# Walking plush puppy

**Who wants it, and why**
- We supply own-label toys to a supermarket chain that reopens our price every year.
- Its buyers want a battery plush puppy for ages three and up. It stands in a kennel-shaped display tray, where shoppers can stroke it.

**What it does**
- Trots at about 80 strides a minute on hard floor or short carpet.
- Wags its tail, nods, yaps, and moves its tongue in and out.
- Changes by itself, every few seconds, between walking and standing to yap.
- Has a strawberry on its chest that lights up.

**Targets**
- 200,000 a year.
- Packed size: at most 210 mm long, 145 mm wide and 210 mm high.
- Packed mass with cells: at most 400 g.
- 3 V from household cells; 8 hours of play on a set, at an average of 0.6 W.
- Factory cost, packed but without cells: €4.50 or less.

**Safety and rough play**
- EN 71-1: 110 N pressed on back and head; 90 N pull on eyes, nose, tongue and strawberry, and along each leg.
- No gap of 5 to 12 mm at a moving part that a finger can reach.
- A child will hold the legs or the head while it runs. That must not harm the drive.
- If the drive jams, it stops by itself within 10 seconds.
- The cells can be reached only with a tool, and whatever fastens the cover stays with it.

**Our works**
- We mould and assemble small battery toys.
- Moulds open in a straight line, with one side slide at most.
- Labour allows one hand-sewn seam on each finished toy.

# The design

The cells come first, because they are the largest thing inside. 0.6 W at 3 V is 0.2 A, and 8 hours of that is 1.6 Ah. Two AAA cells hold roughly 1.1 Ah, so it has to be two AA. Each is up to 50.5 mm long. Laid across the body with contacts and walls they need about 58 mm, but I want the leg links only 54.2 mm apart, inside a slim belly. So they lie lengthwise, in a bay 55 mm long between the axles. That sets the axles 74 mm apart, and the puppy comes out just under 180 mm from tongue to tail.

## One motor, three acts

Legs, tail, head and tongue all move, and the toy must also stand still and yap. Separate motors for legs and head would make this easy, but each adds a motor, a gear train, a driver and leads. At €4.50 I can afford one motor, so the change of act has to be mechanical.

A 130-size motor lies across the chassis above the front of the battery bay. Three gear pairs, 8:28, 10:32 and 10:32, reduce it 35.8:1, so 2,900 rpm becomes 81 strides a minute. The last pinion slides. At one end of its travel it drives only the walk gear, in the middle both the walk gear and the bark gear, and at the other end only the bark gear. A face cam pushes it, 2.2 mm a step, against a spring. The cam wheel has 31 teeth and the shift gear beside it 32, both driven from the same shaft, so the cam gains one turn in about 7 s. The timing costs a few small mouldings and a spring, and no electronics.

Is there enough torque? The puppy may weigh 2.9 N, and lifting all of it on a 3 mm crank takes 8.7 mN·m. The motor gives 0.59 mN·m at its working speed: 0.59 × 35.8 × 0.6 efficiency is 12.7 mN·m at the crank. The 4 mN·m left over must also work nod, tongue and tail, which a trial has to show.

A child who grips the legs would stall that, so each output gear drives through a sprung face ratchet. On the legs, 6.3 N of spring at 4.2 mm radius, on 45° flanks with some friction, slips at about 37 mN·m. The head's ratchet slips at about 15. With both slipping the motor needs 52 / (35.8 × 0.6) = 2.4 mN·m, under its stall torque of about 3.5, so it keeps turning on fresh cells. Below 3 × 2.4 / 3.5 = 2.1 V it stalls, and the chip has to stop it.

The wheels are acetal and the three separate pinions nylon, a pair that runs well together; only the pinion moulded in one with the first wheel is acetal too. The gear shafts are steel and run in greased moulded holes. At this volume a moulded hole in the chassis costs nothing extra, and a bushing would.

## Legs that will be pulled

Each end of the front axle carries an eccentric, and the two are set 180° apart. The front leg hangs on the eccentric, and a slot in its top rides on a fixed post 15 mm above the axle. The leg therefore swings asin(3/15) = 11.5° each way and lifts its paw 6 mm. A link from the same eccentric rocks the rear leg the opposite way, which gives a diagonal trot.

The link is steel strip, 5.2 × 1.5 mm and 74.3 mm between centres. It buckles at π²EI/L² = 549 N. At 1.21 mm that would be only 288 N, which a child reaches by pushing a rear sole with 80 N while the crank is at dead centre. The extra thickness lies on the inner side, toward the motor, so the legs stay close in. The same strip in acetal would buckle at about 8 N, and one thick enough would push each leg some 5 mm further out, so a moulded link is out.

A 90 N pull along a front leg acts 8 mm outside the axle's bearing: 720 N·mm on a 3.5 mm axle is 171 MPa. A sideways pull is far worse. At 70 N on the paw I estimate 3.7 N·m, or 880 MPa, so the axles are headed from boron bolt steel and hardened. Class 10.9 yields at 940 MPa, too close to an estimate, so hardness and load have still to be proved. The legs are ABS, a 1.2 mm web with flanges up to 12.8 mm wide, parted through the web so that both sides draw straight out of the mould.

The tail gets its movement free. The rear axle is fixed to the left rear leg and rocks with it, and a fork on that axle swings the tail lever. The lever is nylon, so that it bends in a hand.

## A head with no wires in it

The head hinges on a 3 mm steel pin. A rod from an eccentric of 2.4 mm throw pushes it 23.5 mm from that pin, which gives 12° of nod.

The tongue should move about 11 mm. A fixed peg 17 mm from the neck pin moves only about 3.5 mm relative to the head during a nod, so linking the tongue straight to it is not enough. A nylon rocker multiplies the movement 3.3 times and drives a polypropylene slider, on which the soft tongue is moulded. The tongue comes out as the face drops level and goes in as the head lifts. It nearly fills its slot, leaving about 2 mm at most for a finger.

Eyes and nose have 3 mm stems held by toothed steel rings. Glue would depend on how well each joint was made; a stem at 90 N carries 90 / 7.07 = 12.7 MPa. The eye's hole crosses the direction in which the head shell leaves its mould, so it takes the one slide I am allowed.

Lamp, speaker and switches all sit in the body. No lead crosses the neck, where it would flex at every nod. A leaf switch, closed by the nod rod, triggers the yap. If it does not change for 5 s, the sound chip stops the motor. Trotting without nodding lasts only about 2 s a cycle, so this does not trip in normal play.

## Getting the skin on

Chassis, body and head are each two ABS halves that meet on the middle plane, with most walls 1.2 to 1.3 mm thick. Twelve identical 2.3 × 8 mm screws hold them. Two of these sit right behind the nose and under the strawberry, because a pull there would otherwise open the seam.

Gluing separate plush panels to the shells would take too much hand time. Instead the plush is sewn inside out into one skin, turned, drawn on through the left flank and tacked to the shells with hot melt. The flank seam is the one closed by hand. A folded gusset gives the neck its slack, and the leg sleeves are stuffed only to 38 mm, so their tops stay loose for the stride.

Assembly follows from this:
1. Motor, shafts, gears and tail go into the right chassis half, and the left half closes it.
2. Board, cranks and legs go on, and the bare mechanism can be run.
3. Body shells follow, then the right half of the head, the tongue drive and the left half.
4. Stuffing, skin, cells and door come last.

Only the cells can be serviced without opening the flank seam. I accept that at this price. The tray is one sheet of 1 mm card, die-cut and folded. Its side walls are only 47 mm high, so shoppers can stroke the puppy.

## Against the brief

- **Trot:** 81 strides a minute by ratio; grip and speed on carpet to be tested.
- **Acts:** tail, nod, tongue, yap and lit strawberry are all there, and the cycle takes 7 s. Met, though the tail wags only while the legs move.
- **Packed size:** met, 186 × 133 × 189 mm; one ear hangs about 3 mm past the tray's side.
- **Mass:** I carry 315 g. A sum over the pieces comes nearer 360 g. Both are under 400; to be weighed.
- **8 hours at 3 V and 0.6 W:** needs 1.6 Ah; to be tested.
- **Cost:** not costed; a priced parts list is needed before release. The single motor, the mechanical timing, the moulded bearings and the common screw serve it.
- **110 N on back and head:** to be tested.
- **90 N pulls:** missed at the eyes; the rest to be tested. With an eye pulled, I estimate 35 to 45 MPa in the ABS round the neck bosses, with a small peak of 53. ABS yields at about 40 to 45 MPa, so before release the neck bosses, and the walls and webs that carry them, must be thickened until even the peak stays well below that. How thick each must be has still to be worked out, together with the room for it: the fold of the neck gusset already lies against the bosses from below. The model doesn't have this change yet. The strawberry may give 3.6 mm, and the seam behind the nose may open 0.7 mm. If either doesn't spring back after the pull, the shell there must be thickened.
- **Legs:** designed for 90 N along their length, but only about 70 N sideways. That is the price of slim legs; if the buyer wants 90 N that way too, axles and thighs must be thicker. With the crank at dead centre, where the ratchet cannot give way, it takes a fore-and-aft push of 549 × 14.4 / 52 = 152 N at a rear sole to buckle a link. The leg's own ABS arm, between hip and link, is weaker: at 100 N the link bears 361 N, and 361 × 9.4 mm on a section of 89 mm³ is 38 MPa, so I put the rear legs' limit there, with little in hand. The front legs' guide posts have still to be worked out for such a push.
- **Finger gaps:** met at the mouth, with about 2 mm; neck, legs and tail, under the skin, to be tested.
- **Held legs or head:** the ratchets slip; their torque and wear are to be tested. Holding the head still for 5 s also stops the motor, until the toy is switched off and on.
- **Jam:** the chip is set to stop at 5 s; to be tested. Stuck legs alone don't trip it, as their ratchet slips and the head nods on. To stop then too, it needs a second contact, at the crank, which isn't in the model yet.
- **Cell access:** met, with a captive M2 screw.
- **Works limits:** met, with one slide in each head mould and one hand-sewn seam.
- **Volume:** mouldings, headed shafts, stamped links and contacts, and a die-cut tray suit 200,000 a year.

design.py (build123d, millimetres) builds the pieces and their assembly, and ends with product, the parts list, where each made piece names the folder of its shop programs. Its other words: bodies: what moves as one, the first standing still; joins: how the copies of a body hold; joints: a tree, each at 0 in the pose drawn; holds_by: the pair that keeps a setting, or hand, or load; loose: taken away before the rest moves; flexible: thin and springy; loops: pins that close a linkage; couples: gears, screws, belts and cables; followers: pushed along until they touch; springs: their two ends; cables: drawn only; order: each copy with the way it comes from, and how far; show: about six seconds of the product at work; along: threaded on before the wire is fixed; pushed: stays until it is moved on; slings: cloth or cord fast to two bodies; bends: pressed aside as the other moves; yearly: how many are made in a year; spec: the ratings, loads, sizes and flows of such a product; drives: what moves each axis; balances: it walks, flies, swims or balances. Part 1 of 3:

FILE: design.py
"""Plush walking puppy in its kennel tray. It faces -y; +x is its left. One motor trots it, wags its tail, nods its head and works its tongue."""
import functools
import math

from build123d import *


# ---------------------------------------------------------------- sizes: plush
# Rows run along a form: (place, half width, low, widest at, high, fullness below, fullness above); a fullness of 2 is an ellipse.
PLUSH = 1  # backing and pile, 500 g a square metre, as one smooth layer
PLUSH_RIM, TIP_FLAT, ALLOWANCE = 0.3, 1.5, 5  # seam allowances, and the gores of face, nape and back, are in the cutting patterns only
HEAD = ((-51.5, 0, 109, 109, 109, 2, 2), (-50.7, 9, 102, 108.5, 117, 2.1, 2), (-47, 19.5, 94.5, 106.5, 123, 2.6, 2.1), (-41.5, 25.5, 90.5, 105, 128.5, 3, 2), (-36.5, 28.5, 89.3, 107, 134.5, 3, 2),
        (-33, 30.3, 88.7, 111, 145, 3, 2.2), (-27.5, 31.6, 88, 116, 156, 3.1, 2.5), (-18, 32.7, 86, 122, 163.5, 3.2, 2.7), (-5, 33.3, 85, 125, 166, 3, 2.8), (9, 32.5, 86, 127, 163.5, 2.7, 2.7),
        (21, 27.5, 92, 127, 155.5, 2.4, 2.3), (30.5, 14, 110, 127, 142, 2.1, 2.1), (33, 0, 126, 126, 126, 2, 2))
HEAD_PADDING = ((13, -47, 105, 10, 1.5), (17, -31, 145, 10, 1.2), (24, -32, 96, 10, 1.3), (28, -1, 156, 10, 2.2))  # lips, brows, cheeks, ear roots: (x, y, z, radius, height)
BODY = ((-30, 0, 71, 71, 71, 2, 2), (-29.2, 12, 63, 71, 79, 2.1, 2.1), (-25, 28, 53.5, 69.5, 86, 2.6, 2.7), (-16, 39.5, 47.5, 68, 91, 3.1, 3.1), (-2, 43, 45, 67, 95, 3.4, 3.3), (18, 42.5, 44.5, 67, 97.5, 3.3, 2.9),
        (42, 41, 44.5, 68, 98, 3.1, 2.6), (70, 42.5, 44.5, 68, 98.5, 3.3, 2.6), (89, 39.5, 45, 69, 96.5, 3.2, 2.5), (101, 27, 51, 71, 90, 2.5, 2.3), (106, 11, 63, 72, 80, 2.1, 2.1), (107, 0, 72, 72, 72, 2, 2))
BODY_PADDING = ((27, -4, 90, 13, 1.2),)  # the ruff of the neck
EAR = ((0, 0, 0, 0, 0, 2, 2), (1.3, 6.5, -4.5, 0, 5, 2, 2), (6, 11.5, -3.5, 2, 9.5, 2, 2), (14, 14.5, -1, 5.5, 13, 2.1, 2.1), (25, 17.5, 3, 10, 17, 2.2, 2.2), (40, 20, 5.5, 13, 20, 2.2, 2.2),
       (56, 21, 5, 13, 21, 2.2, 2.2), (70, 19.5, 3.5, 12, 20.5, 2.3, 2.3), (78, 12, 4.5, 11, 17, 2.1, 2.1), (80.5, 0, 11, 11, 11, 2, 2))  # downward from its top
EAR_AT, EAR_YAW, EAR_SEAM = (33, 1, 158.5), 25, (3, 7.5)  # its top; its front edge stands out; the seam round its rim: offset and slant
SOCK = ((0, 0, 1, 1, 1, 2, 2), (0.7, 7.5, -7, 1, 10, 2.1, 2.1), (4.5, 12.5, -12, 2, 18, 2.2, 2.3), (11.5, 14, -13.5, 2, 20, 2.2, 2.3), (20, 13.3, -13, 1, 16, 2.1, 2.2), (32, 13.3, -13.5, 0, 14, 2.1, 2.1),
        (44, 12.3, -14.5, 0, 14.5, 2.3, 2.3), (54, 10.5, -14, 0, 14, 2.4, 2.4), (62, 9.5, -12, 0, 12, 2.4, 2.4))  # upward from the sole
SOCK_TOP, SOCK_SLANT, SOCK_SEAM, STUFFED = 52, 26, 1, 38  # its top edge follows the belly; its seam; it is stuffed to that height, and the rest is slack for the stride
TAIL = ((-8, 7, -7, 0, 7, 2, 2), (10, 8, -8, 0, 8, 2, 2), (27, 9.5, -9.5, 0, 9.5, 2, 2), (40, 8, -8, 0, 8, 2, 2), (46.5, 4.2, -4.2, 0, 4.2, 2, 2), (48, 0, 0, 0, 0, 2, 2))
NECK_EDGE, NECK_TILT = (-24, 90), 12  # the head's lower edge: (y, z) under the chin, rising to the nape
FACE_SEAM, CHEST_SEAM, FLANK_SEAM, TAIL_SEAM = 30, -21, 56, -3  # behind that point; y; z; along the tail
NECK_HOLE = (-17, 20, 18, 13)  # in the back panel: from y, to y, half width, corner radius
PLEAT_W, PLEAT_H, PLEAT_HEM = 3.2, 3, 2.5  # the fold of the neck gusset, which pays out as the head lifts; how far it hangs under the head
BELLY_HOLE = (4, 95, 30)  # for the door and the switch: from y, to y, width
LEG_HOLE = (23, 28, 10.5)  # width, length, corner radius
TAIL_HOLE = (86.5, 14, 17)  # y, width, length
EYE_HOLE, MOUTH_HOLE, MOUTH_DROP = (11.4, 11.2), (20.2, 5.8), 0.7  # width, height; the lower lip clears the curl of the tongue

# ---------------------------------------------------------------- sizes: face
EYE_X, EYE_Z, EYE_SEAT = 21, 129, -29.5
EYE_D, EYE_SKIRT = 12, 4.5
NOSE_Z, NOSE_SEAT, NOSE_HIGH, NOSE_SKIRT = 117, -45.5, 11, 4.5
NOSE = ((0, 6), (4.6, 5.2), (7.6, 2.7), (8.3, 0), (7.3, -2.5), (5.6, -3.4), (4.7, -5.1), (2.6, -6), (1.1, -5.7), (0, -6))  # half its lobed outline
GRAIN, GRAIN_R, GRAIN_HIGH = 1.5, 1, 0.15  # the pebbles on top of the nose: pitch, radius, height
STEM_D, STEM_L, STEM_SEAT, LOCK_D, LOCK_T, LOCK_H = 3, 4.6, 2.2, 8, 0.25, 0.7  # stems, and their toothed push-on rings
LENS_Z, LENS_SEAT, LENS_HIGH, LENS_R = 72.5, -27.2, 5.8, 21
LENS = ((0, 9), (7, 7.8), (12, 2.5), (10, -4.5), (4.5, -8.7), (0, -10))  # half the strawberry
SCALE_PITCH, SCALE_ROW, SCALE_R, SCALE_HIGH = 3.6, 2.4, 2.1, 0.5
LENS_PEG, LENS_PAD, HOLDER_T, LAMP_D = 6.2, 2, 2, 3
TONGUE_W, TONGUE_T, TONGUE_TIP, TONGUE_CURL = 19.4, 3, 17.5, 30  # its tip lies that far outside the mouth, and curls down on that radius
TIP_T = 2  # it thins toward the tip
MOUTH, TONGUE_SLOPE, TONGUE_STROKE = (-47, 100.5), 35, 12

# ---------------------------------------------------------------- sizes: tray
CARD, TRAY_W, TRAY_L, TRAY_H, TRAY_AT = 1, 130, 186, 47, (-11, 31)
KENNEL_H, EAVES_H, RIDGE_W = 189, 141, 74
TRAY_TAB, TRAY_FOLD, TRAY_CORNER, TRAY_CLEAR = 20, 1, 3.1, 4.2  # glued tabs; inner radius; how far the side walls and the inner walls stop short of a corner

# ---------------------------------------------------------------- sizes: mechanism, all
# Points are (y, z); "from, to" pairs lie along x.
DRAFT, RIB_DRAFT, WALL, SHELL, LEAD, GLUE_GAP = 1, 0.6, 1.3, 1.2, 0.3, 0.15
SHAFT, BEARING, RUN, SLIP, FLOAT = 2, 2.15, 2.2, 2.1, 0.2  # wire; greased bores for gears, and for links; a bore that locates; end float
PRESS, SNUG, SEAT_L, FUNNEL = 1.94, 1.98, 5, 0.9  # bores for a knurl, in acetal and nylon, and in ABS; its length; the lead-in of a bearing that closes blind
AXLE, AXLE_BEARING, AXLE_PRESS, AXLE_FLAT, NECK_PIN = 3.5, 3.65, 3.44, 1.25, 3  # knurls are rolled to 0.1 over the wire, so that every running bore passes them
GROOVE_D, GROOVE_W, CLIP_D, CLIP_T, AXLE_END, WASHER = 2.8, 0.5, 6.4, 0.4, 1.3, (3.7, 11, 0.8)  # E-clips; the axle beyond its hub or washer; ISO 7093 M3.5
MODULE, BACKLASH, FACE, PROFILE_SHIFT, TOOTH_LEAD = 0.5, 0.05, 2.5, 0.35, 0.4
Z_MOTOR, Z_FIRST, Z_PINION, Z_SHIFT, Z_CAM, Z_OUTPUT = 8, 28, 10, 32, 31, 32
RATIO = Z_FIRST / Z_MOTOR * Z_SHIFT / Z_PINION * Z_OUTPUT / Z_PINION  # 36 : 1, 81 strides a minute at 2900 rpm


def polar(start, length, angle):
    return start[0] + length * math.cos(math.radians(angle)), start[1] + length * math.sin(math.radians(angle))


def heading(a, b):
    return math.degrees(math.atan2(b[1] - a[1], b[0] - a[0]))


def centres(a, b):
    return MODULE * (a + b) / 2


CRANK_AT = (0, 61)
SHIFT_AT = polar(CRANK_AT, centres(Z_PINION, Z_OUTPUT), 78)
BARK_AT = polar(SHIFT_AT, centres(Z_PINION, Z_OUTPUT), 160)
FIRST_AT = polar(SHIFT_AT, centres(Z_PINION, Z_SHIFT), 33)
MOTOR_AT = polar(FIRST_AT, centres(Z_MOTOR, Z_FIRST), 0)
MOTOR_D, MOTOR_FLATS, MOTOR_L, MOTOR_SHAFT_L, MOTOR_BOSS, MOTOR_END = 20.4, 15.4, 25.1, 11.8, 6.15, 2.1  # 130 can; rear pilot and tags stand out by the last
MOTOR_TAGS = [(way * 1.7, way * 7.6) for way in (1, -1)]  # from its axis: they stand askew to the flats
CRADLE_D, CRADLE_GAP = 9.2, 62  # the tube that holds the motor's front pilot is open so many degrees each side of the first gear
GEAR_ROOM, KEEL_ROOM, MOTOR_ROOM, REAR_ROOM, NECK_ROOM = 19.5, 6, 25.2, 14.8, 11.5  # depth of each room from the middle
MOTOR_PINION_X, FIRST_X, SHIFT_X, CAM_X, WALK_X, BARK_X = 1.9, 2.1, 7.2, 16.6, -1.9, -6  # the -x face of each wheel
PINION_L, LONG_PINION_L, SLIDING_X, HUB_D, SHORT_HUB, SHIFT_HUB = 4.6, 7.5, -5, 4.8, 1.5, 3.7
COLLAR_D, COLLAR_L, COLLAR_BORE, SHIFT_BEARING = 4.2, 3, 2.2, 3  # a blind collar keeps the shift shaft in the right chassis, against its spring
SHIFT, CAM_R, CAM_W, NOSE_PIN = 2.2, 5.6, 2, 2  # the pinion slides that far each way from where it drives both wheels
CAM_STEPS = ((-140, 0), (-60, 0), (-20, 1), (100, 1), (140, 2), (210, 2), (220, 0))  # (degrees, level): trot; trot, nod and yap; stand, nod and yap
RATCHET_TEETH, RATCHET_H, RATCHET_L, RATCHET_R, WALK_SLEEVE, BARK_SLEEVE = 15, 0.6, 3.8, (3.4, 5), 5.4, 3.8  # each output gear is loose on the sleeve of its ratchet
CLUTCH_SPRING = dict(wire=0.6, outer=7, active_coils=3, free_length=9.3, fitted_length=6)  # 5.4 N, and 6.3 N over the crests: the legs slip at 37 mN m
NOD_SPRING = dict(wire=0.4, outer=4.8, active_coils=3, free_length=6, fitted_length=4)  # 2.0 and 2.6 N: the nod slips at 15 mN m, which is 1.9 N on a tooth and 4 N under the chin
SHIFT_SPRING = dict(wire=0.3, outer=3, active_coils=14, free_length=14.5, fitted_length=9)  # 1.0 to 2.2 N
CLUTCH_X, NOD_X = WALK_X - SHORT_HUB - CLUTCH_SPRING["fitted_length"], BARK_X + FACE + SHORT_HUB + NOD_SPRING["fitted_length"]  # the shafts' flanges, on which springs and sleeves stop
THRUST_D, THRUST_T = 3.5, 1  # washer and spring pass over the bark gear's teeth
SPRING_X = SLIDING_X - THRUST_T - SHIFT_SPRING["fitted_length"]
SHIFT_STOP = SPRING_X - SHIFT_BEARING  # the face that the collar meets
COLLAR_X = SHIFT_STOP - SHIFT - LEAD
THROW, ROCKER_ARM, GUIDE_ARM, LINK_X, LINK_T, LINK_W = 3, 14.4, 15, 27.1, 1.5, 5.2  # the right link passes 0.6 outside the motor's room
LEG_X, LEG_HUB, LEG_WEB, LEG_WIDE, PAW_WIDE, LEG_WALL = 31, 4.4, 1.2, 12.8, 8, 1.3
LEG_OUT = LEG_X + LEG_WIDE / 2
CRANK_X, CRANK_FLAT, CRANK_D, CRANK_HUB, CRANK_SHOULDER, EYE_WALL = (23.2, LEG_OUT + FLOAT), 31, 12, 7.4, (13, 1), 2.1  # an eccentric on the axle carries leg and link; the flat begins where the axle's bending has fallen off
HIP_X, HIP_HUB, FORK_HUB, FORK_KEY = 21.2, 9.6, 6.7, (4, 2.6)  # the rear hubs begin there; the fork's sleeve keys into the left one: length and flat
ARM_W, ARM_TOP_W, GUIDE_D, GUIDE_FLANGE = 11, 8.4, 4.6, (7, 0.6)  # the arm at its pivot and at its top; the post in its slot, and the flange of the post's screw
SLOTTED_W = (16, 11)  # the front leg's arm is wider at both places, for the rails beside its slot
GUIDE_AT = polar(CRANK_AT, GUIDE_ARM, 90)
HIP_AT = (74, 53)
LINK_L = math.dist(CRANK_AT, polar(HIP_AT, ROCKER_ARM, 90)) + THROW ** 2 / HIP_AT[0] / 2
LEG = ((8.2, 34, 8), (6.5, 20, 12), (9.5, 8, 4), (5.5, PLUSH, 4))  # half its outline: (y, height over the floor, radius)
LINK_PIN, PIN_HEAD, PIN_HEAD_H, LINK_PIN_L, LINK_BLEND = 3, 5.6, 0.9, 9.3, 2
ECCENTRIC, ECCENTRIC_D, ROD_X = 2.4, 8.6, (-10.3, -7.9)  # 12 degrees of nod
BARK_SEAT = 2 * FLOAT - ROD_X[0]  # the bark shaft's right bearing stands close to the rod, and keeps it on
ECCENTRIC_CORE, BARK_BEARING, FIRST_BEARING = ((0, ECCENTRIC + 1.3), 3), 5.5, 4.5  # deep bearings stand the shafts upright while the chassis is open
NECK_AT, BROW_PIN_AT, HEAD_BOSS_X, HEAD_PIN_L = (12, 104), (-11, 99), 10.5, 36
NECK_BOSS_X, NECK_BOSS_D, NECK_PIN_L, PEG_L = NECK_ROOM + WALL + FLOAT, 7.4, 42, 8
NOD = 12
PEG_AT = polar(NECK_AT, 17, heading(NECK_AT, BROW_PIN_AT) - NOD / 2)  # the fixed peg that tips the rocker
ROCKER_T, SLIDER_BAR, TONGUE_ROOT, GUIDE_END, GUIDE_EDGE = 2.6, 23, 11, 31, 3.1  # along the tongue's way from the mouth
BAR_D, WING_W, TONGUE_STOP = 2.4, 25, 1  # pulled out about so much further, the slider's wings meet the head
LIP_RELIEF = (4, 3.3)  # under the tongue's curl, the lower lip and its rib are cut back so far up the way, and so far under its middle
BLADE_W, BLADE_T, BLADE_TIP, BLADE_HOLE = 15, 1, -4, 2.4  # the tongue is moulded round the slider's blade and through its holes
TAIL_AT, TAIL_TILT, TAIL_SLOPE, FORK_X, FORK_T = (84, 70), 10, 54, 8.6, 1.5
TAIL_JOURNAL, TAIL_ROD, TAIL_SHELF, TAIL_TOP, TAIL_BEND, TAIL_ROOT = 3, 2, 9.2, 14.15, 19, 7.5  # two diameters; up its axis; then along the rod
CELL_D, CELL_L, CELL_X, CELL_Z = 14.3, 50.3, 7.3, 55.4  # AA, IEC LR6
BAY_Y, BAY_Z, BAY_WALL = (12.2, 67.2), (48.4, 63.2), 1.6
STRIP, CONTACT_W, CONTACT_R, CONTACT_OFF, CLIP_GAP, TAG_L, TAG_EYE = 0.3, 7, 0.3, 0.12, 2.1, 3.2, (1.3, 1)
SLIT_Z, SLIT_W = 5.6, 0.9  # from the cells' axis: over it, but under it for the right end contact
CELL_SPRING = dict(wire=0.45, outer=4.6, active_coils=3, free_length=6.5, fitted_length=3.86)  # 2.9 to 5.4 N on cells of 49.2 to 50.5
DOOR_Z, DOOR_Y, NUT_AT = (46, 47.4), (7.4, 84.4), (81, 48.8)
DOOR_SWELL = ((46, 0), (58, 1.6), (68, 1.6), (77.5, 0.8))  # (y, added thickness): it carries on where the ribs must end
WAIST, RETAINER = (1.5, 3.2), (1.6, 4, 0.5)  # of the captive door screw: diameter and length; its washer: bore, outside, thickness
SWITCH_AT, SWITCH, SWITCH_TRAVEL = (88.6, 48.8), (11.6, 5.6, 5), 3
BOARD_AT, BOARD, PAD_HOLE = (47, 69.4), (26, 26, 1), 0.5
SOCKETS = {"supply": (-10, 8), "motor": (-10, -8), "speaker": (10, 8), "bark": (10, 0), "lamp": (10, -8)}
SOCKET, PLUG, PLUG_SEAT, PLUG_GRIP, PITCH = (3.2, 4.25, 4.2), (2.2, 3.35, 3.9), 1.6, 0.03, 1.25  # keyed 1.25 mm wire-to-board connectors
KEEPER_AT = (9, 90.4)  # a finger over the leads of lamp and leaf switch
LEAF_AT, LEAF_X, LEAF_BLADES = (-3, 88.6), 4.5, (1.4, 2.6)
SPEAKER_AT, SPEAKER_SEAT = (39, 69), 35.6  # its magnet stands 2 clear of the left link
SPEAKER_D = 28  # outside diameter
SPEAKER_H = 5  # depth over all
SPEAKER_RIM = 2  # width of the gasket on the rim
SPEAKER_RIM_H = 0.6  # gasket thickness
SPEAKER_TRAY = 2.6  # basket depth, rim to floor
SPEAKER_FLOOR = 22  # diameter of the basket's floor
SPEAKER_CUP = 13.5  # magnet cup diameter
SPEAKER_VENT = 2.2  # vents in the floor
SCREW, SCREW_L, SCREW_HEAD, PILOT, CLEAR, BOSS_D, SEAT = 2.3, 8, 4.4, 1.9, 2.5, 5, 2  # self-tapping; the seat under each head
WELL_D, HEAD_TUBE, BODY_TUBE = SCREW_HEAD + 1.1, 0.9, 1  # a screw's well in a shell, and the wall round it where the screw crosses the seam
LUGS, NECK_SCREW, DOWEL_AT = ((-14, 57.5), (33, 84), (97.3, 63)), (8.5, 94.5), (64.5, 66)  # chassis screws; with the motor's pilot and the shafts, the dowel locates the halves
SHELL_POSTS = (((-11.5, 81), 26.5), ((89, 74), 23))  # body shell screws, and how far each post stands out
CHEST_SCREW, CHEST_NOTCH = (-23, 63), (5, 15)  # keeps the body shells' seam shut under the lens; its well opens in a notch, so wide and from that x outward
GEAR_OUTLINE = ((-17.3, 68, 5), (-17.3, 84.6, 9), (14, 86.5, 2), (14, 65.2), (10.6, 65.2), (10.6, 56.6), (-5, 56.6, 3))
KEEL_OUTLINE = ((-9.3, 64), (10.6, 64), (10.6, 57.5), (4.5, 51.8, 4), (-4.5, 51.8, 5), (-9.3, 57, 5))
REAR_OUTLINE = ((68.8, 48.8), (77.9, 48.8), (77.9, 52.2), (85, 57.8), (93, 57.8), (93, 72, 4), (87, 84.9, 1), (75, 82.8, 1), (68.8, 73, 3))
WAIST_OUTLINE = ((24, 64.5), (32.5, 64.5), (32.5, 70), (30.8, 75), (29.5, 75), (29.5, 69.3), (24, 65.8))  # a box that ties the motor's room to the bay
NECK_OUTLINE = ((2, 84), (16.5, 84), (15, 107, 2.8), (6, 106.5, 2), (2, 102, 3))  # the box under the neck pin
HEAD_SCREWS = ((-12, 150), (20, 118), (-36, 118.5))  # crown, nape and muzzle; the last keeps the seam shut under the nose's ring
NECK_BRACES = (1.7, 15.8)
TEMPLE_AT, TEMPLE_D = (5, 136), 28  # a window under each ear lightens the head
ARCH_W, CHIN, CHIN_TOP = 33, (-33, 23.5, 14), 95.9  # the shells' openings for the legs, and for the throat: from y, half width, corner radius; up to z


# ---------------------------------------------------------------- sculpted forms
def between(rows, count):
    """Rows at even steps, on curves that pass through the given ones. A row of no width is the tip of a dome."""
    steps = [math.hypot(b[0] - a[0], max(abs(v - u) for u, v in zip(a[1:5], b[1:5]))) for a, b in zip(rows, rows[1:])]
    rates = [[(v - u) / h for u, v in zip(a, b)] for a, b, h in zip(rows, rows[1:], steps)]
    slopes = [rates[0], *([(p * k + q * h) / (h + k) for p, q in zip(a, b)] for a, b, h, k in zip(rates, rates[1:], steps, steps[1:])), rates[-1]]
    for end in (0, -1):
        if rows[end][1] == 0:
            slopes[end] = [0, *(1.08 * v for v in slopes[end][1:5]), 0, 0]
    first, last = (TIP_FLAT * (rows[end][1] == 0) for end in (0, -1))
    out = []
    for i in range(count):
        s, k = first + i * (sum(steps) - first - last) / (count - 1), 0
        while k < len(steps) - 1 and s > steps[k]:
            s, k = s - steps[k], k + 1
        t, h = s / steps[k], steps[k]
        out.append([(1 + 2 * t) * (1 - t) ** 2 * a + t * (1 - t) ** 2 * h * p + t * t * (3 - 2 * t) * b + t * t * (t - 1) * h * q for a, b, p, q in zip(rows[k], rows[k + 1], slopes[k], slopes[k + 1])])
    return out


def section(row, around):
    """Points round one row, from its lowest one."""
    y, half, low, mid, high, n_low, n_high = row
    points = []
    for k in range(around):
        s, c = math.sin(2 * math.pi * k / around), -math.cos(2 * math.pi * k / around)
        n = n_high if c > 0 else n_low
        r = (abs(s) ** n + abs(c) ** n) ** (-1 / n)
        points.append(Vector(half * r * s, y, mid + r * c * (high - mid if c > 0 else mid - low)))
    return points


def moved_out(grid, by):
    """The grid with each point moved along its normal: by(point, normal) gives the move."""
    out = []
    for i, ring in enumerate(grid):
        before, after = grid[max(i - 1, 0)], grid[min(i + 1, len(grid) - 1)]
        normals = [(ring[k - 1] - ring[(k + 1) % len(ring)]).cross(after[k] - before[k]).normalized() for k in range(len(ring))]
        out.append([p + by(p, n) for p, n in zip(ring, normals)])
    return out


@functools.cache
def sculpt(rows, inset=0.0, swells=(), draft=0.0, count=30, around=32):
    """A smooth solid along Y through rows, symmetric about x = 0, and inset under that surface.
    swells: (x, y, z, radius, height) of padding on both sides. draft: degrees for a mould that opens along X."""
    grid = [section(row, around) for row in between(rows, count)]
    if swells:
        grid = moved_out(grid, lambda p, n: n * sum(h * math.exp(-((p - Vector(side * x, y, z)).length / r) ** 2) for x, y, z, r, h in swells for side in (1, -1)))
    grid = moved_out(grid, lambda p, n: -n * inset - Vector(0, n.Y, n.Z) * (abs(p.X) * math.tan(math.radians(draft))))
    for end in (0, -1):
        y = sum(p.Y for p in grid[end]) / around
        grid[end] = [Vector(p.X, y, p.Z) for p in grid[end]]
    seam = around * 3 // 4 if draft else 0
    return Solid.make_loft([Wire([Edge.make_spline(ring[seam:] + ring[:seam], periodic=True, parameters=list(range(around + 1)))]) for ring in grid])


def head_form(inset=0.0, padded=True):
    return sculpt(HEAD, inset, HEAD_PADDING if padded else (), 0 if padded else 1.5, 40, 48)


def body_form(inset=0.0, padded=True):
    return sculpt(BODY, inset, BODY_PADDING if padded else (), 0 if padded else 1.5, 36, 40)


# ---------------------------------------------------------------- features
# The mechanism is sketched as seen from the puppy's left: a piece's X, Y, Z are the product's y, z, x.
SIDE = Plane.YZ
FRONT = Plane.XZ  # its Z is the product's -y


def slab(outline, start, end, draft=DRAFT, at=Plane.XY):
    """An outline drawn from one height to another; it narrows on the way by the draft."""
    way = Vector(0, 0, abs(end - start))
    face = outline.face() if outline.face().normal_at().Z > 0 else -outline.face()
    solid = Solid.extrude_taper(face, way, draft) if draft else Solid.extrude(face, way)
    return at.location * Pos(0, 0, start) * (solid if end > start else solid.mirror(Plane.XY))


def peg(spot, d, start, end, draft=RIB_DRAFT, at=Plane.XY, mouth=0.0, tip=0.0):
    """A round post or core pin, with a lead-in at its mouth or a chamfer at its tip."""
    r, way = d / 2, math.copysign(1, end - start)
    far = r - abs(end - start) * math.tan(math.radians(draft))
    points = [(0, start), *([(r + mouth, start), (r, start + way * mouth)] if mouth else [(r, start)]), *([(far, end - way * tip), (far - tip, end)] if tip else [(far, end)]), (0, end)]
    return at.location * Pos(*spot, 0) * Solid.revolve(Face(Wire.make_polygon([(x, 0, z) for x, z in points])), 360, Axis.Z)


def stepped(spot, d, start, end, land=3, mouth=LEAD):
    """A long bore: a drafted relief leads in to a straight land at its far end."""
    way, r = math.copysign(1, end - start), d / 2
    relief = r + 0.1 + (abs(end - start) - land) * math.tan(math.radians(RIB_DRAFT))
    points = [(0, start), (relief + mouth, start), (relief, start + way * mouth), (r + 0.1, end - way * (land + 0.2)), (r, end - way * land), (r, end), (0, end)]
    return Pos(*spot, 0) * Solid.revolve(Face(Wire.make_polygon([(x, 0, z) for x, z in points])), 360, Axis.Z)


def rib(foot, root_end, tip_end, start, end, thick=WALL):
    """A gusset that stands along a line from its foot, and shortens as it rises."""
    thinner = 2 * abs(end - start) * math.tan(math.radians(RIB_DRAFT))
    corners = lambda far, wide, z: [(*polar(spot, way * wide / 2, heading(foot, root_end) + 90), z) for spot, way in ((foot, 1), (foot, -1), (far, -1), (far, 1))]
    return Solid.make_loft([Wire.make_polygon(corners(root_end, thick + thinner, start)), Wire.make_polygon(corners(tip_end, thick, end))], ruled=True)


def pad(outline, start, end, draft=DRAFT, at=Plane.XY):
    add(slab(outline, start, end, draft, at))


def pocket(outline, start, end, draft=DRAFT, at=Plane.XY):
    add(slab(outline, start, end, draft, at), mode=Mode.SUBTRACT)


def boss(spot, d, start, end, draft=RIB_DRAFT, at=Plane.XY, tip=0.0):
    add(peg(spot, d, start, end, draft, at, tip=tip))


def bore(spot, d, start, end, draft=0, at=Plane.XY, mouth=LEAD):
    add(peg(spot, d, start, end, draft, at, mouth), mode=Mode.SUBTRACT)


def outline(*corners, grow=0.0):
    """A closed outline through corners (x, y) or (x, y, radius)."""
    with BuildSketch() as sketch:
        area = sum(a[0] * b[1] - b[0] * a[1] for a, b in zip(corners, corners[1:] + corners[:1]))
        Polygon(*[c[:2] for c in corners[::1 if area > 0 else -1]], align=None)
        for x, y, radius in (c for c in corners if len(c) > 2):
            fillet(sketch.vertices().sort_by_distance((x, y, 0))[0], radius)
        if grow:
            offset(amount=grow)
    return sketch.sketch


def oblong(x0, x1, y0, y1, radius=0.0):
    return outline(*[(x, y, radius) if radius else (x, y) for x, y in ((x0, y0), (x1, y0), (x1, y1), (x0, y1))])


def strap(a, b, width):
    """A round-ended bar from one point to another."""
    with BuildSketch() as sketch:
        with Locations(((a[0] + b[0]) / 2, (a[1] + b[1]) / 2)):
            SlotCenterToCenter(math.dist(a, b), width, rotation=heading(a, b))
    return sketch.sketch


def oval(spot, wide, long):
    with BuildSketch() as sketch:
        with Locations(spot):
            Ellipse(wide / 2, long / 2)
    return sketch.sketch


def lobed(half, size=1.0):
    """A smooth outline through the points of its right half."""
    points = [*half[::-1], *[(-x, y) for x, y in half[1:-1]]]
    return Face(Wire([Edge.make_spline([Vector(x * size, y * size) for x, y in points], periodic=True)]))


def zone(x=(-200, 200), y=(-200, 200), z=(-200, 200)):
    return Solid.make_box(x[1] - x[0], y[1] - y[0], z[1] - z[0], Plane((x[0], y[0], z[0])))


def on_side(spot, x=0.0, angle=0.0):
    """The place of a piece whose Z lies along x."""
    return SIDE.location * Pos(*spot, x) * Rot(0, 0, angle)


# ---------------------------------------------------------------- plush
# The panels are cut flat, sewn into one closed skin that is open only at the battery door, and drawn over the finished mechanism. Each is modelled as it lies there.
HEAD_PLACE = Pos(0, *NECK_EDGE) * Rot(NECK_TILT, 0, 0)
TONGUE_PLACE = Pos(0, *MOUTH) * Rot(TONGUE_SLOPE, 0, 0)  # Y runs up the tongue's way, into the head


def in_head(y, z):
    """Height of a point over the head's lower edge."""
    return (HEAD_PLACE.inverse() * Pos(0, y, z)).position.Z


def face_windows(less=0.0):
    """Openings for eyes, nose and tongue; less makes each narrower."""
    eye, nose, mouth = in_head(EYE_SEAT - EYE_SKIRT - 1, EYE_Z), in_head(NOSE_SEAT - NOSE_SKIRT, NOSE_Z), in_head(*polar(MOUTH, 0.5, TONGUE_SLOPE)) - MOUTH_DROP
    wide, high = (MOUTH_HOLE[0] - less) / 2, (MOUTH_HOLE[1] - less) / 2
    shapes = [oval((x, eye), EYE_HOLE[0] - less, EYE_HOLE[1] - less) for x in (EYE_X, -EYE_X)] + [Pos(0, nose) * lobed(NOSE, 0.97 - less / 14), oblong(-wide, wide, mouth - high, mouth + high, 1)]
    return [slab(shape, -100, 100, 0, FRONT) for shape in shapes]


def rims(panel, form, windows):
    """The outer edges of a panel's openings."""
    skin = form.shell()
    return [edge for edge in panel.edges() if any(window.shell().distance_to(edge @ 0.5) < 0.02 for window in windows) and skin.distance_to(edge @ 0.5) < 0.02]


def head_pad(inset=PLUSH):
    return head_form(inset).moved(HEAD_PLACE.inverse())


def make_face_panel():
    with BuildPart() as panel:
        add(head_pad(0))
        add(head_pad(), mode=Mode.SUBTRACT)
        add(zone(y=(-100, FACE_SEAM), z=(0, 100)), mode=Mode.INTERSECT)
        add(face_windows(), mode=Mode.SUBTRACT)
        fillet(rims(panel, head_pad(0), face_windows()), PLUSH_RIM)
    return panel.part


def make_nape_panel():
    with BuildPart() as panel:
        add(head_pad(0))
        add(head_pad(), mode=Mode.SUBTRACT)
        add(zone(y=(FACE_SEAM, 100), z=(0, 100)), mode=Mode.INTERSECT)
    return panel.part


def chest_windows(less=0.0):
    return [slab(Pos(0, LENS_Z) * lobed(LENS, 0.97 - less / 21), -150, 100, 0, FRONT)]


def neck_outline(grow=0.0):
    front, rear, half, radius = NECK_HOLE
    return oblong(-half - grow, half + grow, front - grow, rear + grow, radius + grow)


def back_windows(less=0.0):
    y, wide, long = TAIL_HOLE
    return [slab(neck_outline(-less / 2), 0, 200, 0), slab(oval((0, y), wide - less, long - less), 0, 200, 0)]


def belly_windows(less=0.0):
    wide, long, door = ((size - less) / 2 for size in (*LEG_HOLE[:2], BELLY_HOLE[2]))
    legs = [Pos(side * LEG_X, y) * oblong(-wide, wide, -long, long, LEG_HOLE[2] - less / 2) for y in (CRANK_AT[0], HIP_AT[0]) for side in (1, -1)]
    return [slab(shape, 0, 200, 0) for shape in (*legs, oblong(-door, door, BELLY_HOLE[0] + less / 2, BELLY_HOLE[1] - less / 2, 3))]


def body_panel(part, windows, plain=0):
    """The rims are rounded, but for the first few, which are seams."""
    with BuildPart() as panel:
        add(body_form())
        add(body_form(PLUSH), mode=Mode.SUBTRACT)
        add(part, mode=Mode.INTERSECT)
        add(windows, mode=Mode.SUBTRACT)
        if windows[plain:]:
            fillet(rims(panel, body_form(), windows[plain:]), PLUSH_RIM)
    return panel.part


def make_chest_panel():
    return body_panel(zone(y=(-100, CHEST_SEAM)), chest_windows())


def make_back_panel():
    return body_panel(zone(y=(CHEST_SEAM, 200), z=(FLANK_SEAM, 200)), back_windows(), 2)


def make_belly_panel():
    return body_panel(zone(y=(CHEST_SEAM, 200), z=(0, FLANK_SEAM)), belly_windows(), 4)


def in_neck(grow):
    """The neck hole's outline, in the plane of the head's lower edge."""
    return Pos(0, -NECK_EDGE[0] / math.cos(math.radians(NECK_TILT))) * neck_outline(grow)


def throat():
    """The head's lower edge, as a face."""
    return (head_pad(0) & zone(z=(0, 1))).faces().filter_by(Plane.XY).sort_by(Axis.Z)[0]


def pleat(inset, low):
    with BuildPart() as ridge:
        pad(in_neck(PLEAT_W - PLUSH / 2 - inset), low, PLEAT_H - inset, 0)
        pocket(in_neck(inset - PLUSH / 2), low, PLEAT_H, 0)
        fillet(ridge.edges().group_by(Axis.Z)[-1], PLEAT_W / 2 - inset - 0.2)
    return ridge.part


def gusset_pad():
    with BuildPart() as form:
        pad(throat(), -PLUSH, -12, 0)
        pocket(in_neck(PLUSH), -PLUSH, -12, 0)
        add(pleat(PLUSH, -12))
    return form.part


def make_neck_gusset():
    with BuildPart() as gusset:  # from the head's lower edge, up into a fold, and down to the neck hole
        pad(throat(), 0, -PLUSH, 0)
        pocket(in_neck(PLUSH), 0, -PLUSH, 0)
        add(pleat(0, -PLUSH))
        pad(in_neck(PLUSH), -PLUSH, -PLEAT_HEM, 0)
        pocket(in_neck(-PLUSH / 2), 0, -PLEAT_HEM, 0)
        add(pleat(PLUSH, -12), mode=Mode.SUBTRACT)
    return gusset.part


def half_panel(form, way, along=(-200, 200)):
    """One of the two shallow panels that are sewn together round an ear, a leg or the tail."""
    with BuildPart() as panel:
        add(form(0))
        add(form(), mode=Mode.SUBTRACT)
        add(zone(y=along, z=sorted((0, way * 100))), mode=Mode.INTERSECT)
    return panel.part


EAR_SEAM_PLACE = Pos(0, 0, EAR_SEAM[0]) * Rot(EAR_SEAM[1], 0, 0)


def ear_pad(inset=PLUSH):
    return sculpt(EAR, inset).moved(EAR_SEAM_PLACE.inverse())


def make_ear():
    return half_panel(ear_pad, 1)


def make_ear_lining():
    return half_panel(ear_pad, -1)


def sock_form(inset):
    return sculpt(SOCK, inset, count=26, around=24)


def sock_pad(side, inset=PLUSH):
    """The leg's form, with the middle of its top edge on the origin."""
    return sock_form(inset).moved(Rot(0, 0, -side * SOCK_SLANT) * Pos(0, -SOCK_TOP, -SOCK_SEAM))


def sleeve(side, way):
    return half_panel(functools.partial(sock_pad, side), way, (-100, 0))


def make_left_sleeve_front():
    return sleeve(1, 1)


def make_left_sleeve_back():
    return sleeve(1, -1)


def make_right_sleeve_front():
    return sleeve(-1, 1)


def make_right_sleeve_back():
    return sleeve(-1, -1)


def make_leg_stuffing():
    with BuildPart() as stuffing:
        add(sock_form(PLUSH))
        add(zone(y=(LEG[-2][1] / 2, STUFFED)), mode=Mode.INTERSECT)
        add((slab(leg_outline(CARD, 2 * STUFFED), -LEG_WIDE, LEG_WIDE, 0) & leg_taper(CARD)).moved(Rot(0, 90, 0)), mode=Mode.SUBTRACT)
    return stuffing.part


def tail_pad(inset=PLUSH):
    return sculpt(TAIL, inset, count=20, around=16)


def make_tail_sleeve():
    return half_panel(tail_pad, 1, (TAIL_SEAM, 100))


# ---------------------------------------------------------------- face parts: each but the tongue stands on its seat at z = 0 and looks along +Z
def make_eye():
    r = EYE_D / 2
    with BuildPart() as eye:
        for radius, mode in ((r, Mode.ADD), (r - WALL, Mode.SUBTRACT)):
            with BuildSketch(Plane.XZ):
                with BuildLine():
                    dome = radius - EYE_SKIRT * math.tan(math.radians(DRAFT))
                    Polyline((0, EYE_SKIRT + dome), (0, 0), (radius, 0), (dome, EYE_SKIRT))
                    CenterArc((0, EYE_SKIRT), dome, 0, 90)
                make_face()
            revolve(axis=Axis.Z, mode=mode)
        boss((0, 0), STEM_D + 0.2, EYE_SKIRT + r - WALL / 2, 0)
        boss((0, 0), STEM_D, 0, -STEM_L, 0, tip=LEAD)
    return eye.part


def nose_form(inset):
    rings = [(1 - 0.015 * k, NOSE_SKIRT * k / 2) for k in range(2)]
    rings += [(0.97 * math.cos(math.radians(a)), NOSE_SKIRT + (NOSE_HIGH - NOSE_SKIRT - inset) * math.sin(math.radians(a))) for a in (0, 18, 36, 54, 70, 84)]
    return Solid.make_loft([(Pos(0, 0, z) * lobed(NOSE, size * (1 - inset / 6.5))).outer_wire() for size, z in rings])


def make_nose():
    form = nose_form(0)
    spots = [((column + row % 2 / 2) * GRAIN, row * GRAIN * 0.87 + 0.3) for row in range(4) for column in range(-5, 5)]
    with BuildPart() as nose:
        add(form)
        for x, y in spots:
            if lobed(NOSE, 0.75).is_inside((x, y, 0)) and math.hypot(x, y) > 1:
                point, out = form.find_intersection_points(Axis((x, y, 2 * NOSE_HIGH), (0, 0, -1)))[0]
                with Locations(Plane(point + out * (GRAIN_HIGH - GRAIN_R), z_dir=out)):
                    add(bead(GRAIN_R, GRAIN_R - 3 * GRAIN_HIGH))
        add(nose_form(1.8).moved(Pos(0, 0, -0.1)), mode=Mode.SUBTRACT)
        with Locations((3.3, -1.9, NOSE_HIGH + 0.1), (-3.3, -1.9, NOSE_HIGH + 0.1)):
            Sphere(1.9, mode=Mode.SUBTRACT)  # nostrils
        boss((0, 0), STEM_D + 1.2, NOSE_HIGH - 1.2, 0, 3)
        boss((0, 0), STEM_D, 0, -STEM_L, 0, tip=LEAD)
    return nose.part


def bead(radius, low):
    """The cap of a ball that lies above low."""
    return Solid.make_sphere(radius, angle1=math.degrees(math.asin(low / radius)))


def make_chest_lens():
    crown = LENS_HIGH - LENS_R
    spots = [((column + row % 2 / 2) * SCALE_PITCH, row * SCALE_ROW + 0.6) for row in range(-4, 4) for column in range(-3, 4)]
    with BuildPart() as lens:
        add(bead(LENS_R, -crown).moved(Pos(0, 0, crown)))
        add(Solid.make_loft([(Pos(0, 0, z) * lobed(LENS, size)).outer_wire() for z, size in ((-1, 1), (8, 0.98))]), mode=Mode.INTERSECT)
        for x, y in spots:
            if lobed(LENS, 0.83).is_inside((x, y, 0)):
                out = Vector(x, y, math.sqrt(LENS_R ** 2 - x * x - y * y)) / LENS_R
                with Locations(Plane(Vector(0, 0, crown) + out * (LENS_R + SCALE_HIGH - SCALE_R), x_dir=Vector(0, 1, 0) - out * out.Y, z_dir=out)):
                    add(bead(SCALE_R, SCALE_R - 2 * SCALE_HIGH))  # the scales
        add(bead(LENS_R - 2, -crown - 1).moved(Pos(0, 0, crown)) & peg((0, 0), 14.4, -1, 8, 2), mode=Mode.SUBTRACT)
        for x in (LENS_PEG, -LENS_PEG):
            boss((x, 0), STEM_D + 0.3, 3.6, 0, 0)
            boss((x, 0), STEM_D + 0.1, 0, STEM_SEAT - STEM_L - LENS_PAD - HOLDER_T, tip=LEAD)  # its draft brings it to the stem's size at the ring
    return lens.part


def make_lamp_holder():
    with BuildPart() as holder:  # also the lens's backing plate
        pad(oblong(-LENS_PEG - LOCK_D / 2, LENS_PEG + LOCK_D / 2, -5.5, 5.5, 4), 0, HOLDER_T)
        for x in (LENS_PEG, -LENS_PEG):
            bore((x, 0), STEM_D + 0.3, 0, HOLDER_T)
        bore((0, 0), LAMP_D + GLUE_GAP, 0, HOLDER_T)  # T-1 lamp
    return holder.part


def tongue_side():
    """The tongue from the side: (along its way, up)."""
    bend, half = -TONGUE_TIP / 3, TONGUE_T / 2
    tip = 90 + math.degrees((TONGUE_TIP + bend) / TONGUE_CURL) + 6
    centre = (bend, -TONGUE_CURL)
    under = polar(centre, TONGUE_CURL + half - TIP_T, tip)
    with BuildSketch() as side:
        with BuildLine():
            Polyline((bend, half), (TONGUE_ROOT + 1, half), (TONGUE_ROOT + 1, -half), (bend, -half))
            CenterArc(centre, TONGUE_CURL + half, 90, tip - 90)
            TangentArc((bend, -half), under, tangent=(-1, 0))
            Line(polar(centre, TONGUE_CURL + half, tip), under)
        make_face()
    return side.sketch


def blade():
    """The slider's tip, inside the tongue."""
    with BuildPart() as core:
        pad(outline((-BLADE_W / 2, BLADE_TIP, 4), (BLADE_W / 2, BLADE_TIP, 4), (BLADE_W / 2, TONGUE_ROOT + 1), (-BLADE_W / 2, TONGUE_ROOT + 1)), -BLADE_T / 2, BLADE_T / 2, 0)
        with Locations((0, BLADE_TIP + 6)):
            with GridLocations(BLADE_W / 2, 5, 2, 2):
                Cylinder(BLADE_HOLE / 2, TONGUE_T, mode=Mode.SUBTRACT)
    return core.part


def make_tongue():
    r, bend = TONGUE_W / 2, -TONGUE_TIP / 3
    with BuildPart() as tongue:
        pad(tongue_side(), -r - 1, r + 1, 0, SIDE)
        add(slab(outline((-r, -TONGUE_TIP, r - 0.1), (r, -TONGUE_TIP, r - 0.1), (r, TONGUE_ROOT), (-r, TONGUE_ROOT)), -10, 5, 0), mode=Mode.INTERSECT)
        fillet(tongue.faces().filter_by(GeomType.CYLINDER).filter_by(lambda face: face.normal_at().Z > 0.5)[0].edges().filter_by(lambda edge: edge.bounding_box().min.Y < bend - 1), 0.8)
        add(blade(), mode=Mode.SUBTRACT)  # 90 N is 1.6 MPa in the full section
        grain = [((column + row % 2 / 2) * 2.4, 2 - row * 2.1) for row in range(10) for column in range(-4, 4)]
        grain = [(x, y) for x, y in grain if math.hypot(x, min(y + TONGUE_TIP - r, 0)) < r - 1.2]
        with Locations(*[Location((x, y, math.sqrt((TONGUE_CURL + TONGUE_T / 2 - 1.77) ** 2 - min(y - bend, 0) ** 2) - TONGUE_CURL), (math.degrees(math.asin(max(bend - y, 0) / TONGUE_CURL)), 0, 0)) for x, y in grain]):
            add(bead(2, 1.5))  # pebbled grain
    return tongue.part


# ---------------------------------------------------------------- tray
def folded_wall(outer):
    """Half the floor and one double wall, in section: (out from the middle, up)."""
    r, t = TRAY_FOLD, CARD
    with BuildSketch() as wall:
        add(outline((0, 0), (outer, 0, r + t), (outer, TRAY_H - r - t), (outer - t, TRAY_H - r - t), (outer - t, t, r), (0, t)))
    with BuildSketch() as roll:
        with Locations((outer - r - t, TRAY_H - r - t)):
            Circle(r + t)
            Circle(r, mode=Mode.SUBTRACT)
        add(oblong(0, outer + 1, 0, TRAY_H - r - t), mode=Mode.SUBTRACT)
        add(oblong(outer - 2 * (r + t), outer - 2 * r - t, 2 * t, TRAY_H - r - t))
    return wall.sketch, roll.sketch


def make_tray():
    w, l, t, r = TRAY_W / 2, TRAY_L / 2, CARD, TRAY_FOLD
    fold, double = r + t, 2 * (r + t)
    with BuildPart() as tray:  # the kennel's door, tiles and lettering are print
        wall, roll = folded_wall(w)
        pad(oblong(0, w - fold, 0, t), -l + fold, l - fold, 0, FRONT)
        pad(wall, -l + TRAY_CORNER, l - TRAY_CORNER, 0, FRONT)
        pad(roll, -l + TRAY_CLEAR, l - TRAY_CLEAR, 0, FRONT)
        for way in (1, -1):  # corner tabs
            start, end = way * (l - TRAY_CORNER - t), way * (l - TRAY_CORNER + fold)
            pad(outline((w, start), (w, end, fold), (w - TRAY_TAB, end), (w - TRAY_TAB, end - way * t), (w - t, end - way * t, r), (w - t, start)), double, TRAY_H - double, 0)
        mirror(about=Plane.YZ)
        wall, roll = folded_wall(l)
        for way in (1, -1):
            pad(wall, -w + fold, w - fold, 0, Plane((0, 0, 0), x_dir=(0, way, 0), z_dir=(way, 0, 0)))
        pad(roll, -w + TRAY_CLEAR, w - TRAY_CLEAR, 0, Plane((0, 0, 0), x_dir=(0, -1, 0), z_dir=(-1, 0, 0)))
        pad(oblong(-w, w, double, TRAY_H - fold), l - t, l, 0, FRONT)
        pad(outline((-w, double), (w, double), (w, EAVES_H), (RIDGE_W / 2, KENNEL_H), (-RIDGE_W / 2, KENNEL_H), (-w, EAVES_H)), -l, -l + t, 0, FRONT)
    return tray.part


# ---------------------------------------------------------------- gearbox
def teeth(count, shift, turned=0.0):
    """Involute teeth, 20 degrees; one is centred on the direction given."""
    pressure = math.radians(20)
    pitch = MODULE * count / 2
    base, root, tip = pitch * math.cos(pressure), pitch + MODULE * (shift - 1.25), pitch + MODULE * (shift + (0.9 if count < 17 else 1))
    thick = MODULE * (math.pi / 2 + 2 * shift * math.tan(pressure)) - BACKLASH
    involute = lambda a: math.tan(a) - a
    half = lambda r: math.degrees(thick / pitch / 2 + involute(pressure) - involute(math.acos(min(base / r, 1))))
    start = max(base, root)
    radii = (start, 0.6 * start + 0.4 * tip, tip)
    edges = []
    for k in range(count):
        middle = turned + 360 * k / count
        up, down = ([polar((0, 0), r, middle + way * half(r)) for r in radii[::-way]] for way in (-1, 1))
        feet = [polar((0, 0), root, a) for a in (middle + half(start), middle + 360 / count - half(start))]
        following = polar((0, 0), start, middle + 360 / count - half(start))
        gap = [down[2], *feet, following] if start - root > 0.02 else [down[2], following]
        edges += [Edge.make_three_point_arc(*up), Edge.make_line(up[2], down[0]), Edge.make_three_point_arc(*down), *(Edge.make_line(a, b) for a, b in zip(gap, gap[1:]))]
    return Face(Wire(edges))


def meshed(at, count, turned, other_at, other_count):
    """Where a tooth of the other wheel stands."""
    line = heading(at, other_at)
    return line + 180 - (180 - (line - turned) * count) / other_count


FIRST_TURN = meshed(SHIFT_AT, Z_SHIFT, 0, FIRST_AT, Z_PINION)
MOTOR_TURN = meshed(FIRST_AT, Z_FIRST, FIRST_TURN, MOTOR_AT, Z_MOTOR)
WALK_TURN = meshed(SHIFT_AT, Z_PINION, 0, CRANK_AT, Z_OUTPUT)
BARK_TURN = meshed(SHIFT_AT, Z_PINION, 0, BARK_AT, Z_OUTPUT)


def make_motor_pinion():
    with BuildPart() as pinion:
        pad(teeth(Z_MOTOR, PROFILE_SHIFT), 0, PINION_L, 0)
        bore((0, 0), PRESS, 0, PINION_L, mouth=0.2)
    return pinion.part


def make_pinion():
    tip = MODULE * (Z_PINION + 2 * PROFILE_SHIFT + 1.8)
    with BuildPart() as pinion:
        pad(teeth(Z_PINION, PROFILE_SHIFT), 0, PINION_L, 0)
        add(peg((0, 0), tip + 0.1, 0, PINION_L, 0, tip=TOOTH_LEAD) & peg((0, 0), tip + 0.1, PINION_L, 0, 0, tip=TOOTH_LEAD), mode=Mode.INTERSECT)  # leads it into mesh as it slides
        bore((0, 0), PRESS, 0, PINION_L)
    return pinion.part


def make_first_gear():
    with BuildPart() as gear:
        pad(teeth(Z_FIRST, -PROFILE_SHIFT), 0, FACE, 0)
        pad(teeth(Z_PINION, PROFILE_SHIFT), FACE, FACE + LONG_PINION_L, 0)
        add(stepped((0, 0), PRESS, 0, FACE + LONG_PINION_L, PINION_L), mode=Mode.SUBTRACT)
    return gear.part


def make_shift_gear():
    with BuildPart() as gear:
        pad(teeth(Z_SHIFT, -PROFILE_SHIFT), 0, FACE, 0)
        boss((0, 0), HUB_D, 0, -SHIFT_HUB)
        boss((CAM_R, 0), NOSE_PIN, FACE, CAM_X - SHIFT - SHIFT_X, 2, tip=0.5)  # rides on the cam
        bore((0, 0), PRESS, -SHIFT_HUB, FACE)
    return gear.part


def terraces(steps, radii, floor):
    """A ring whose top runs through (angle, height) steps."""
    sections = [Wire.make_polygon([(*polar((0, 0), r, angle), z) for r, z in ((radii[0], floor), (radii[1], floor), (radii[1], high), (radii[0], high))]) for angle, high in steps]
    return Solid.make_loft(sections, ruled=True)

def make_cam_gear():
    rise = [(a + (b - a) * k / parts, -SHIFT * (p + (q - p) * k / parts)) for (a, p), (b, q) in zip(CAM_STEPS[1:], CAM_STEPS[2:]) for parts in [math.ceil((b - a) / 30)] for k in range(parts)]
    with BuildPart() as gear:  # one tooth fewer than the shift gear: it gains a turn on it in 7 s
        boss((0, 0), 2 * CAM_R + CAM_W, 0.5, -2 * SHIFT - 1, DRAFT)
        bore((0, 0), 2 * CAM_R - CAM_W, -2 * SHIFT - 1, 0.5, DRAFT, mouth=0)
        add(terraces([*rise, (CAM_STEPS[-1][0], 0)], (CAM_R - 2, CAM_R + 2), 1), mode=Mode.INTERSECT)
        pad(teeth(Z_CAM, 0.5 - PROFILE_SHIFT, meshed(FIRST_AT, Z_PINION, FIRST_TURN, SHIFT_AT, Z_CAM)), 0, FACE, 0)
        boss((0, 0), HUB_D, 0, -3.4)
        boss((0, 0), HUB_D + 1, FACE, GEAR_ROOM - CAM_X)
        bore((0, 0), BEARING, -3.4, GEAR_ROOM - CAM_X)
    return gear.part


def ratchet_teeth(base, way, turned):
    """Face teeth with flanks of about 45 degrees."""
    step = 180 / RATCHET_TEETH
    ring = peg((0, 0), 2 * RATCHET_R[1], base, base + way * RATCHET_H, 0) - peg((0, 0), 2 * RATCHET_R[0], base - 1, base + 1, 0)
    flanks = [(2 - step, 0), (-2, RATCHET_H), (2, RATCHET_H), (step - 2, 0)]
    tooth = ring & Solid.make_loft([Wire.make_polygon([(r, r * math.tan(math.radians(a)), base + way * z) for a, z in flanks]) for r in (RATCHET_R[0] - 1, RATCHET_R[1] + 0.5)], ruled=True)
    return [tooth.moved(Rot(0, 0, turned + 2 * step * k)) for k in range(RATCHET_TEETH)]


def clutch_gear(sleeve_d):
    """An output gear, with face teeth on one side and a hub for its spring on the other."""
    with BuildPart() as gear:
        pad(teeth(Z_OUTPUT, -PROFILE_SHIFT), 0, FACE, 0)
        add(ratchet_teeth(FACE, 1, 0))
        boss((0, 0), sleeve_d + 2.4, 0, -SHORT_HUB)
        bore((0, 0), sleeve_d + BEARING - SHAFT, FACE, -SHORT_HUB)
    return gear.part


def make_walk_gear():
    return clutch_gear(WALK_SLEEVE)


def make_bark_gear():
    return clutch_gear(BARK_SLEEVE)


def ratchet(sleeve_d, spring, thick, turned=0.0):
    """The face teeth's disc, and the sleeve that reaches through gear and spring to the shaft's flange."""
    with BuildPart() as disc:
        boss((0, 0), 2 * RATCHET_R[1] + 0.6, RATCHET_H, RATCHET_H + thick)
        add(ratchet_teeth(RATCHET_H, -1, turned + 180 / RATCHET_TEETH))
        boss((0, 0), sleeve_d, RATCHET_H, sleeve_end(spring), 0.55)
    return disc.part


def sleeve_end(spring):
    return -FACE - SHORT_HUB - spring["fitted_length"]


def make_ratchet():
    with BuildPart() as hub:
        add(ratchet(WALK_SLEEVE, CLUTCH_SPRING, WALL))
        boss((0, 0), WALK_SLEEVE + 1.4, RATCHET_H + WALL, RATCHET_L)
        bore((0, 0), AXLE_PRESS, sleeve_end(CLUTCH_SPRING), RATCHET_L, mouth=0)
        bore((0, 0), AXLE + 0.3, sleeve_end(CLUTCH_SPRING), RATCHET_L - SEAT_L, 0.55, mouth=0)  # passes the knurl
    return hub.part


def make_eccentric():
    rod, end = BARK_X - ROD_X[1] - FLOAT, BARK_X - ROD_X[0] + FLOAT
    with BuildPart() as cam:  # its Z points to the right
        add(ratchet(BARK_SLEEVE, NOD_SPRING, rod - RATCHET_H, -BARK_TURN))
        boss((0, ECCENTRIC), ECCENTRIC_D + 1, RATCHET_H, rod)
        boss((0, ECCENTRIC), ECCENTRIC_D, rod, end, 0, tip=LEAD)
        bore(*ECCENTRIC_CORE, end, rod, RIB_DRAFT, mouth=0)  # core-out
        bore((0, 0), PRESS, sleeve_end(NOD_SPRING), end, mouth=0)
        bore((0, 0), SHAFT + 0.26, sleeve_end(NOD_SPRING), end - SEAT_L, 0.55, mouth=0)  # passes the knurl
    return cam.part


def make_collar():
    with BuildPart() as collar:
        boss((0, 0), COLLAR_D, 0, COLLAR_L, DRAFT, tip=LEAD)
        bore((0, 0), PRESS, 0, COLLAR_BORE)
    return collar.part


def make_thrust_washer():
    with BuildPart() as washer:  # keeps the shift spring's end off the turning pinion
        boss((0, 0), THRUST_D, 0, THRUST_T)
        bore((0, 0), BEARING, 0, THRUST_T, mouth=0)
    return washer.part


BLIND = GEAR_ROOM + 2.7  # floor of the blind bearings
CRANK_CLIP, HIP_CLIP = CRANK_X[1] + WASHER[2], LEG_OUT + FLOAT / 2  # where the grooves begin
SHAFTS = {"crank": (AXLE, -CRANK_CLIP - AXLE_END, CRANK_CLIP + AXLE_END), "rear": (AXLE, -HIP_CLIP - AXLE_END, HIP_CLIP + AXLE_END),
          "shift": (SHAFT, COLLAR_X - COLLAR_BORE, 24.4), "first": (SHAFT, -MOTOR_ROOM - FIRST_BEARING, BLIND - FLOAT), "bark": (SHAFT, -BARK_SEAT - BARK_BEARING, BLIND - FLOAT),
          "head": (SHAFT, -HEAD_PIN_L / 2, HEAD_PIN_L / 2), "neck": (NECK_PIN, -NECK_PIN_L / 2, NECK_PIN_L / 2), "peg": (SHAFT, ROCKER_T / 2 + FLOAT - PEG_L, ROCKER_T / 2 + FLOAT)}  # diameter, from, to
FLANGES = {"crank": (CLUTCH_SPRING["outer"] + 0.2, CLUTCH_X - 1.2, CLUTCH_X), "rear": (5.5, FORK_X - FORK_T / 2 - 1, FORK_X - FORK_T / 2), "bark": (NOD_SPRING["outer"], NOD_X, NOD_X + 0.8),
           "shift": (3, SLIDING_X + PINION_L, SHIFT_X - SHIFT_HUB), "first": (3, FIRST_X + FACE + LONG_PINION_L, GEAR_ROOM - FLOAT - PINION_L)}  # upset on the wire; each hub is pressed home to one, from its own end
GROOVES = {name: ((-x - GROOVE_W, -x), (x, x + GROOVE_W)) for name, x in (("crank", CRANK_CLIP), ("rear", HIP_CLIP))}


def wire_shaft(name):
    """Its Z is the product's x."""
    d, start, end = SHAFTS[name]
    with BuildPart() as shaft:
        boss((0, 0), d, start, end, 0)
        chamfer(shaft.edges().filter_by(GeomType.CIRCLE), LEAD)
        if name in FLANGES:
            boss((0, 0), *FLANGES[name], 0)
        for groove in GROOVES.get(name, ()):
            bore((0, 0), 2 * d, *groove, mouth=0)
            boss((0, 0), GROOVE_D, *groove, 0)
    return shaft.part


def make_crank_axle():
    with BuildPart() as axle:
        add(wire_shaft("crank"))
        for side in (1, -1):  # opposite flats set the cranks 180 degrees apart, and their ends stop them
            add(zone(y=sorted((-side * AXLE_FLAT, -side * AXLE)), z=sorted((side * CRANK_FLAT, side * 50))), mode=Mode.SUBTRACT)
    return axle.part


def make_shift_shaft():
    return wire_shaft("shift")


def make_first_shaft():
    return wire_shaft("first")


def make_bark_shaft():
    return wire_shaft("bark")


def make_rear_axle():
    return wire_shaft("rear")


def make_head_pin():
    return wire_shaft("head")


def make_neck_pin():
    return wire_shaft("neck")


def make_rocker_peg():
    return wire_shaft("peg")


def make_link_pin():
    with BuildPart() as pin:
        boss((0, 0), PIN_HEAD, 0, PIN_HEAD_H, 0, tip=LEAD)
        boss((0, 0), LINK_PIN, 0, -LINK_PIN_L, 0, tip=LEAD)
    return pin.part


def coil(wire, outer, fitted_length, **_):
    with BuildPart() as spring:
        with BuildSketch():
            Circle(outer / 2)
            Circle(outer / 2 - wire, mode=Mode.SUBTRACT)
        extrude(amount=fitted_length)
    return spring.part


def make_clutch_spring():
    return coil(**CLUTCH_SPRING)


def make_nod_spring():
    return coil(**NOD_SPRING)


def make_shift_spring():
    return coil(**SHIFT_SPRING)


# ---------------------------------------------------------------- legs and tail
def crank_pin(side):
    return polar(CRANK_AT, THROW, 90 * side)


def hip_swing(side):
    """How far the link turns the rear leg from upright."""
    span = math.dist(HIP_AT, crank_pin(side))
    return heading(HIP_AT, crank_pin(side)) - math.degrees(math.acos((span ** 2 + ROCKER_ARM ** 2 - LINK_L ** 2) / (2 * span * ROCKER_ARM))) - 90


def link_pin(side):
    return polar(HIP_AT, ROCKER_ARM, 90 + hip_swing(side))


def flatted(d, flat):
    """A D, with its flat underneath."""
    with BuildSketch() as sketch:
        Circle(d / 2)
        add(oblong(-d, d, -d, -flat), mode=Mode.SUBTRACT)
    return sketch.sketch
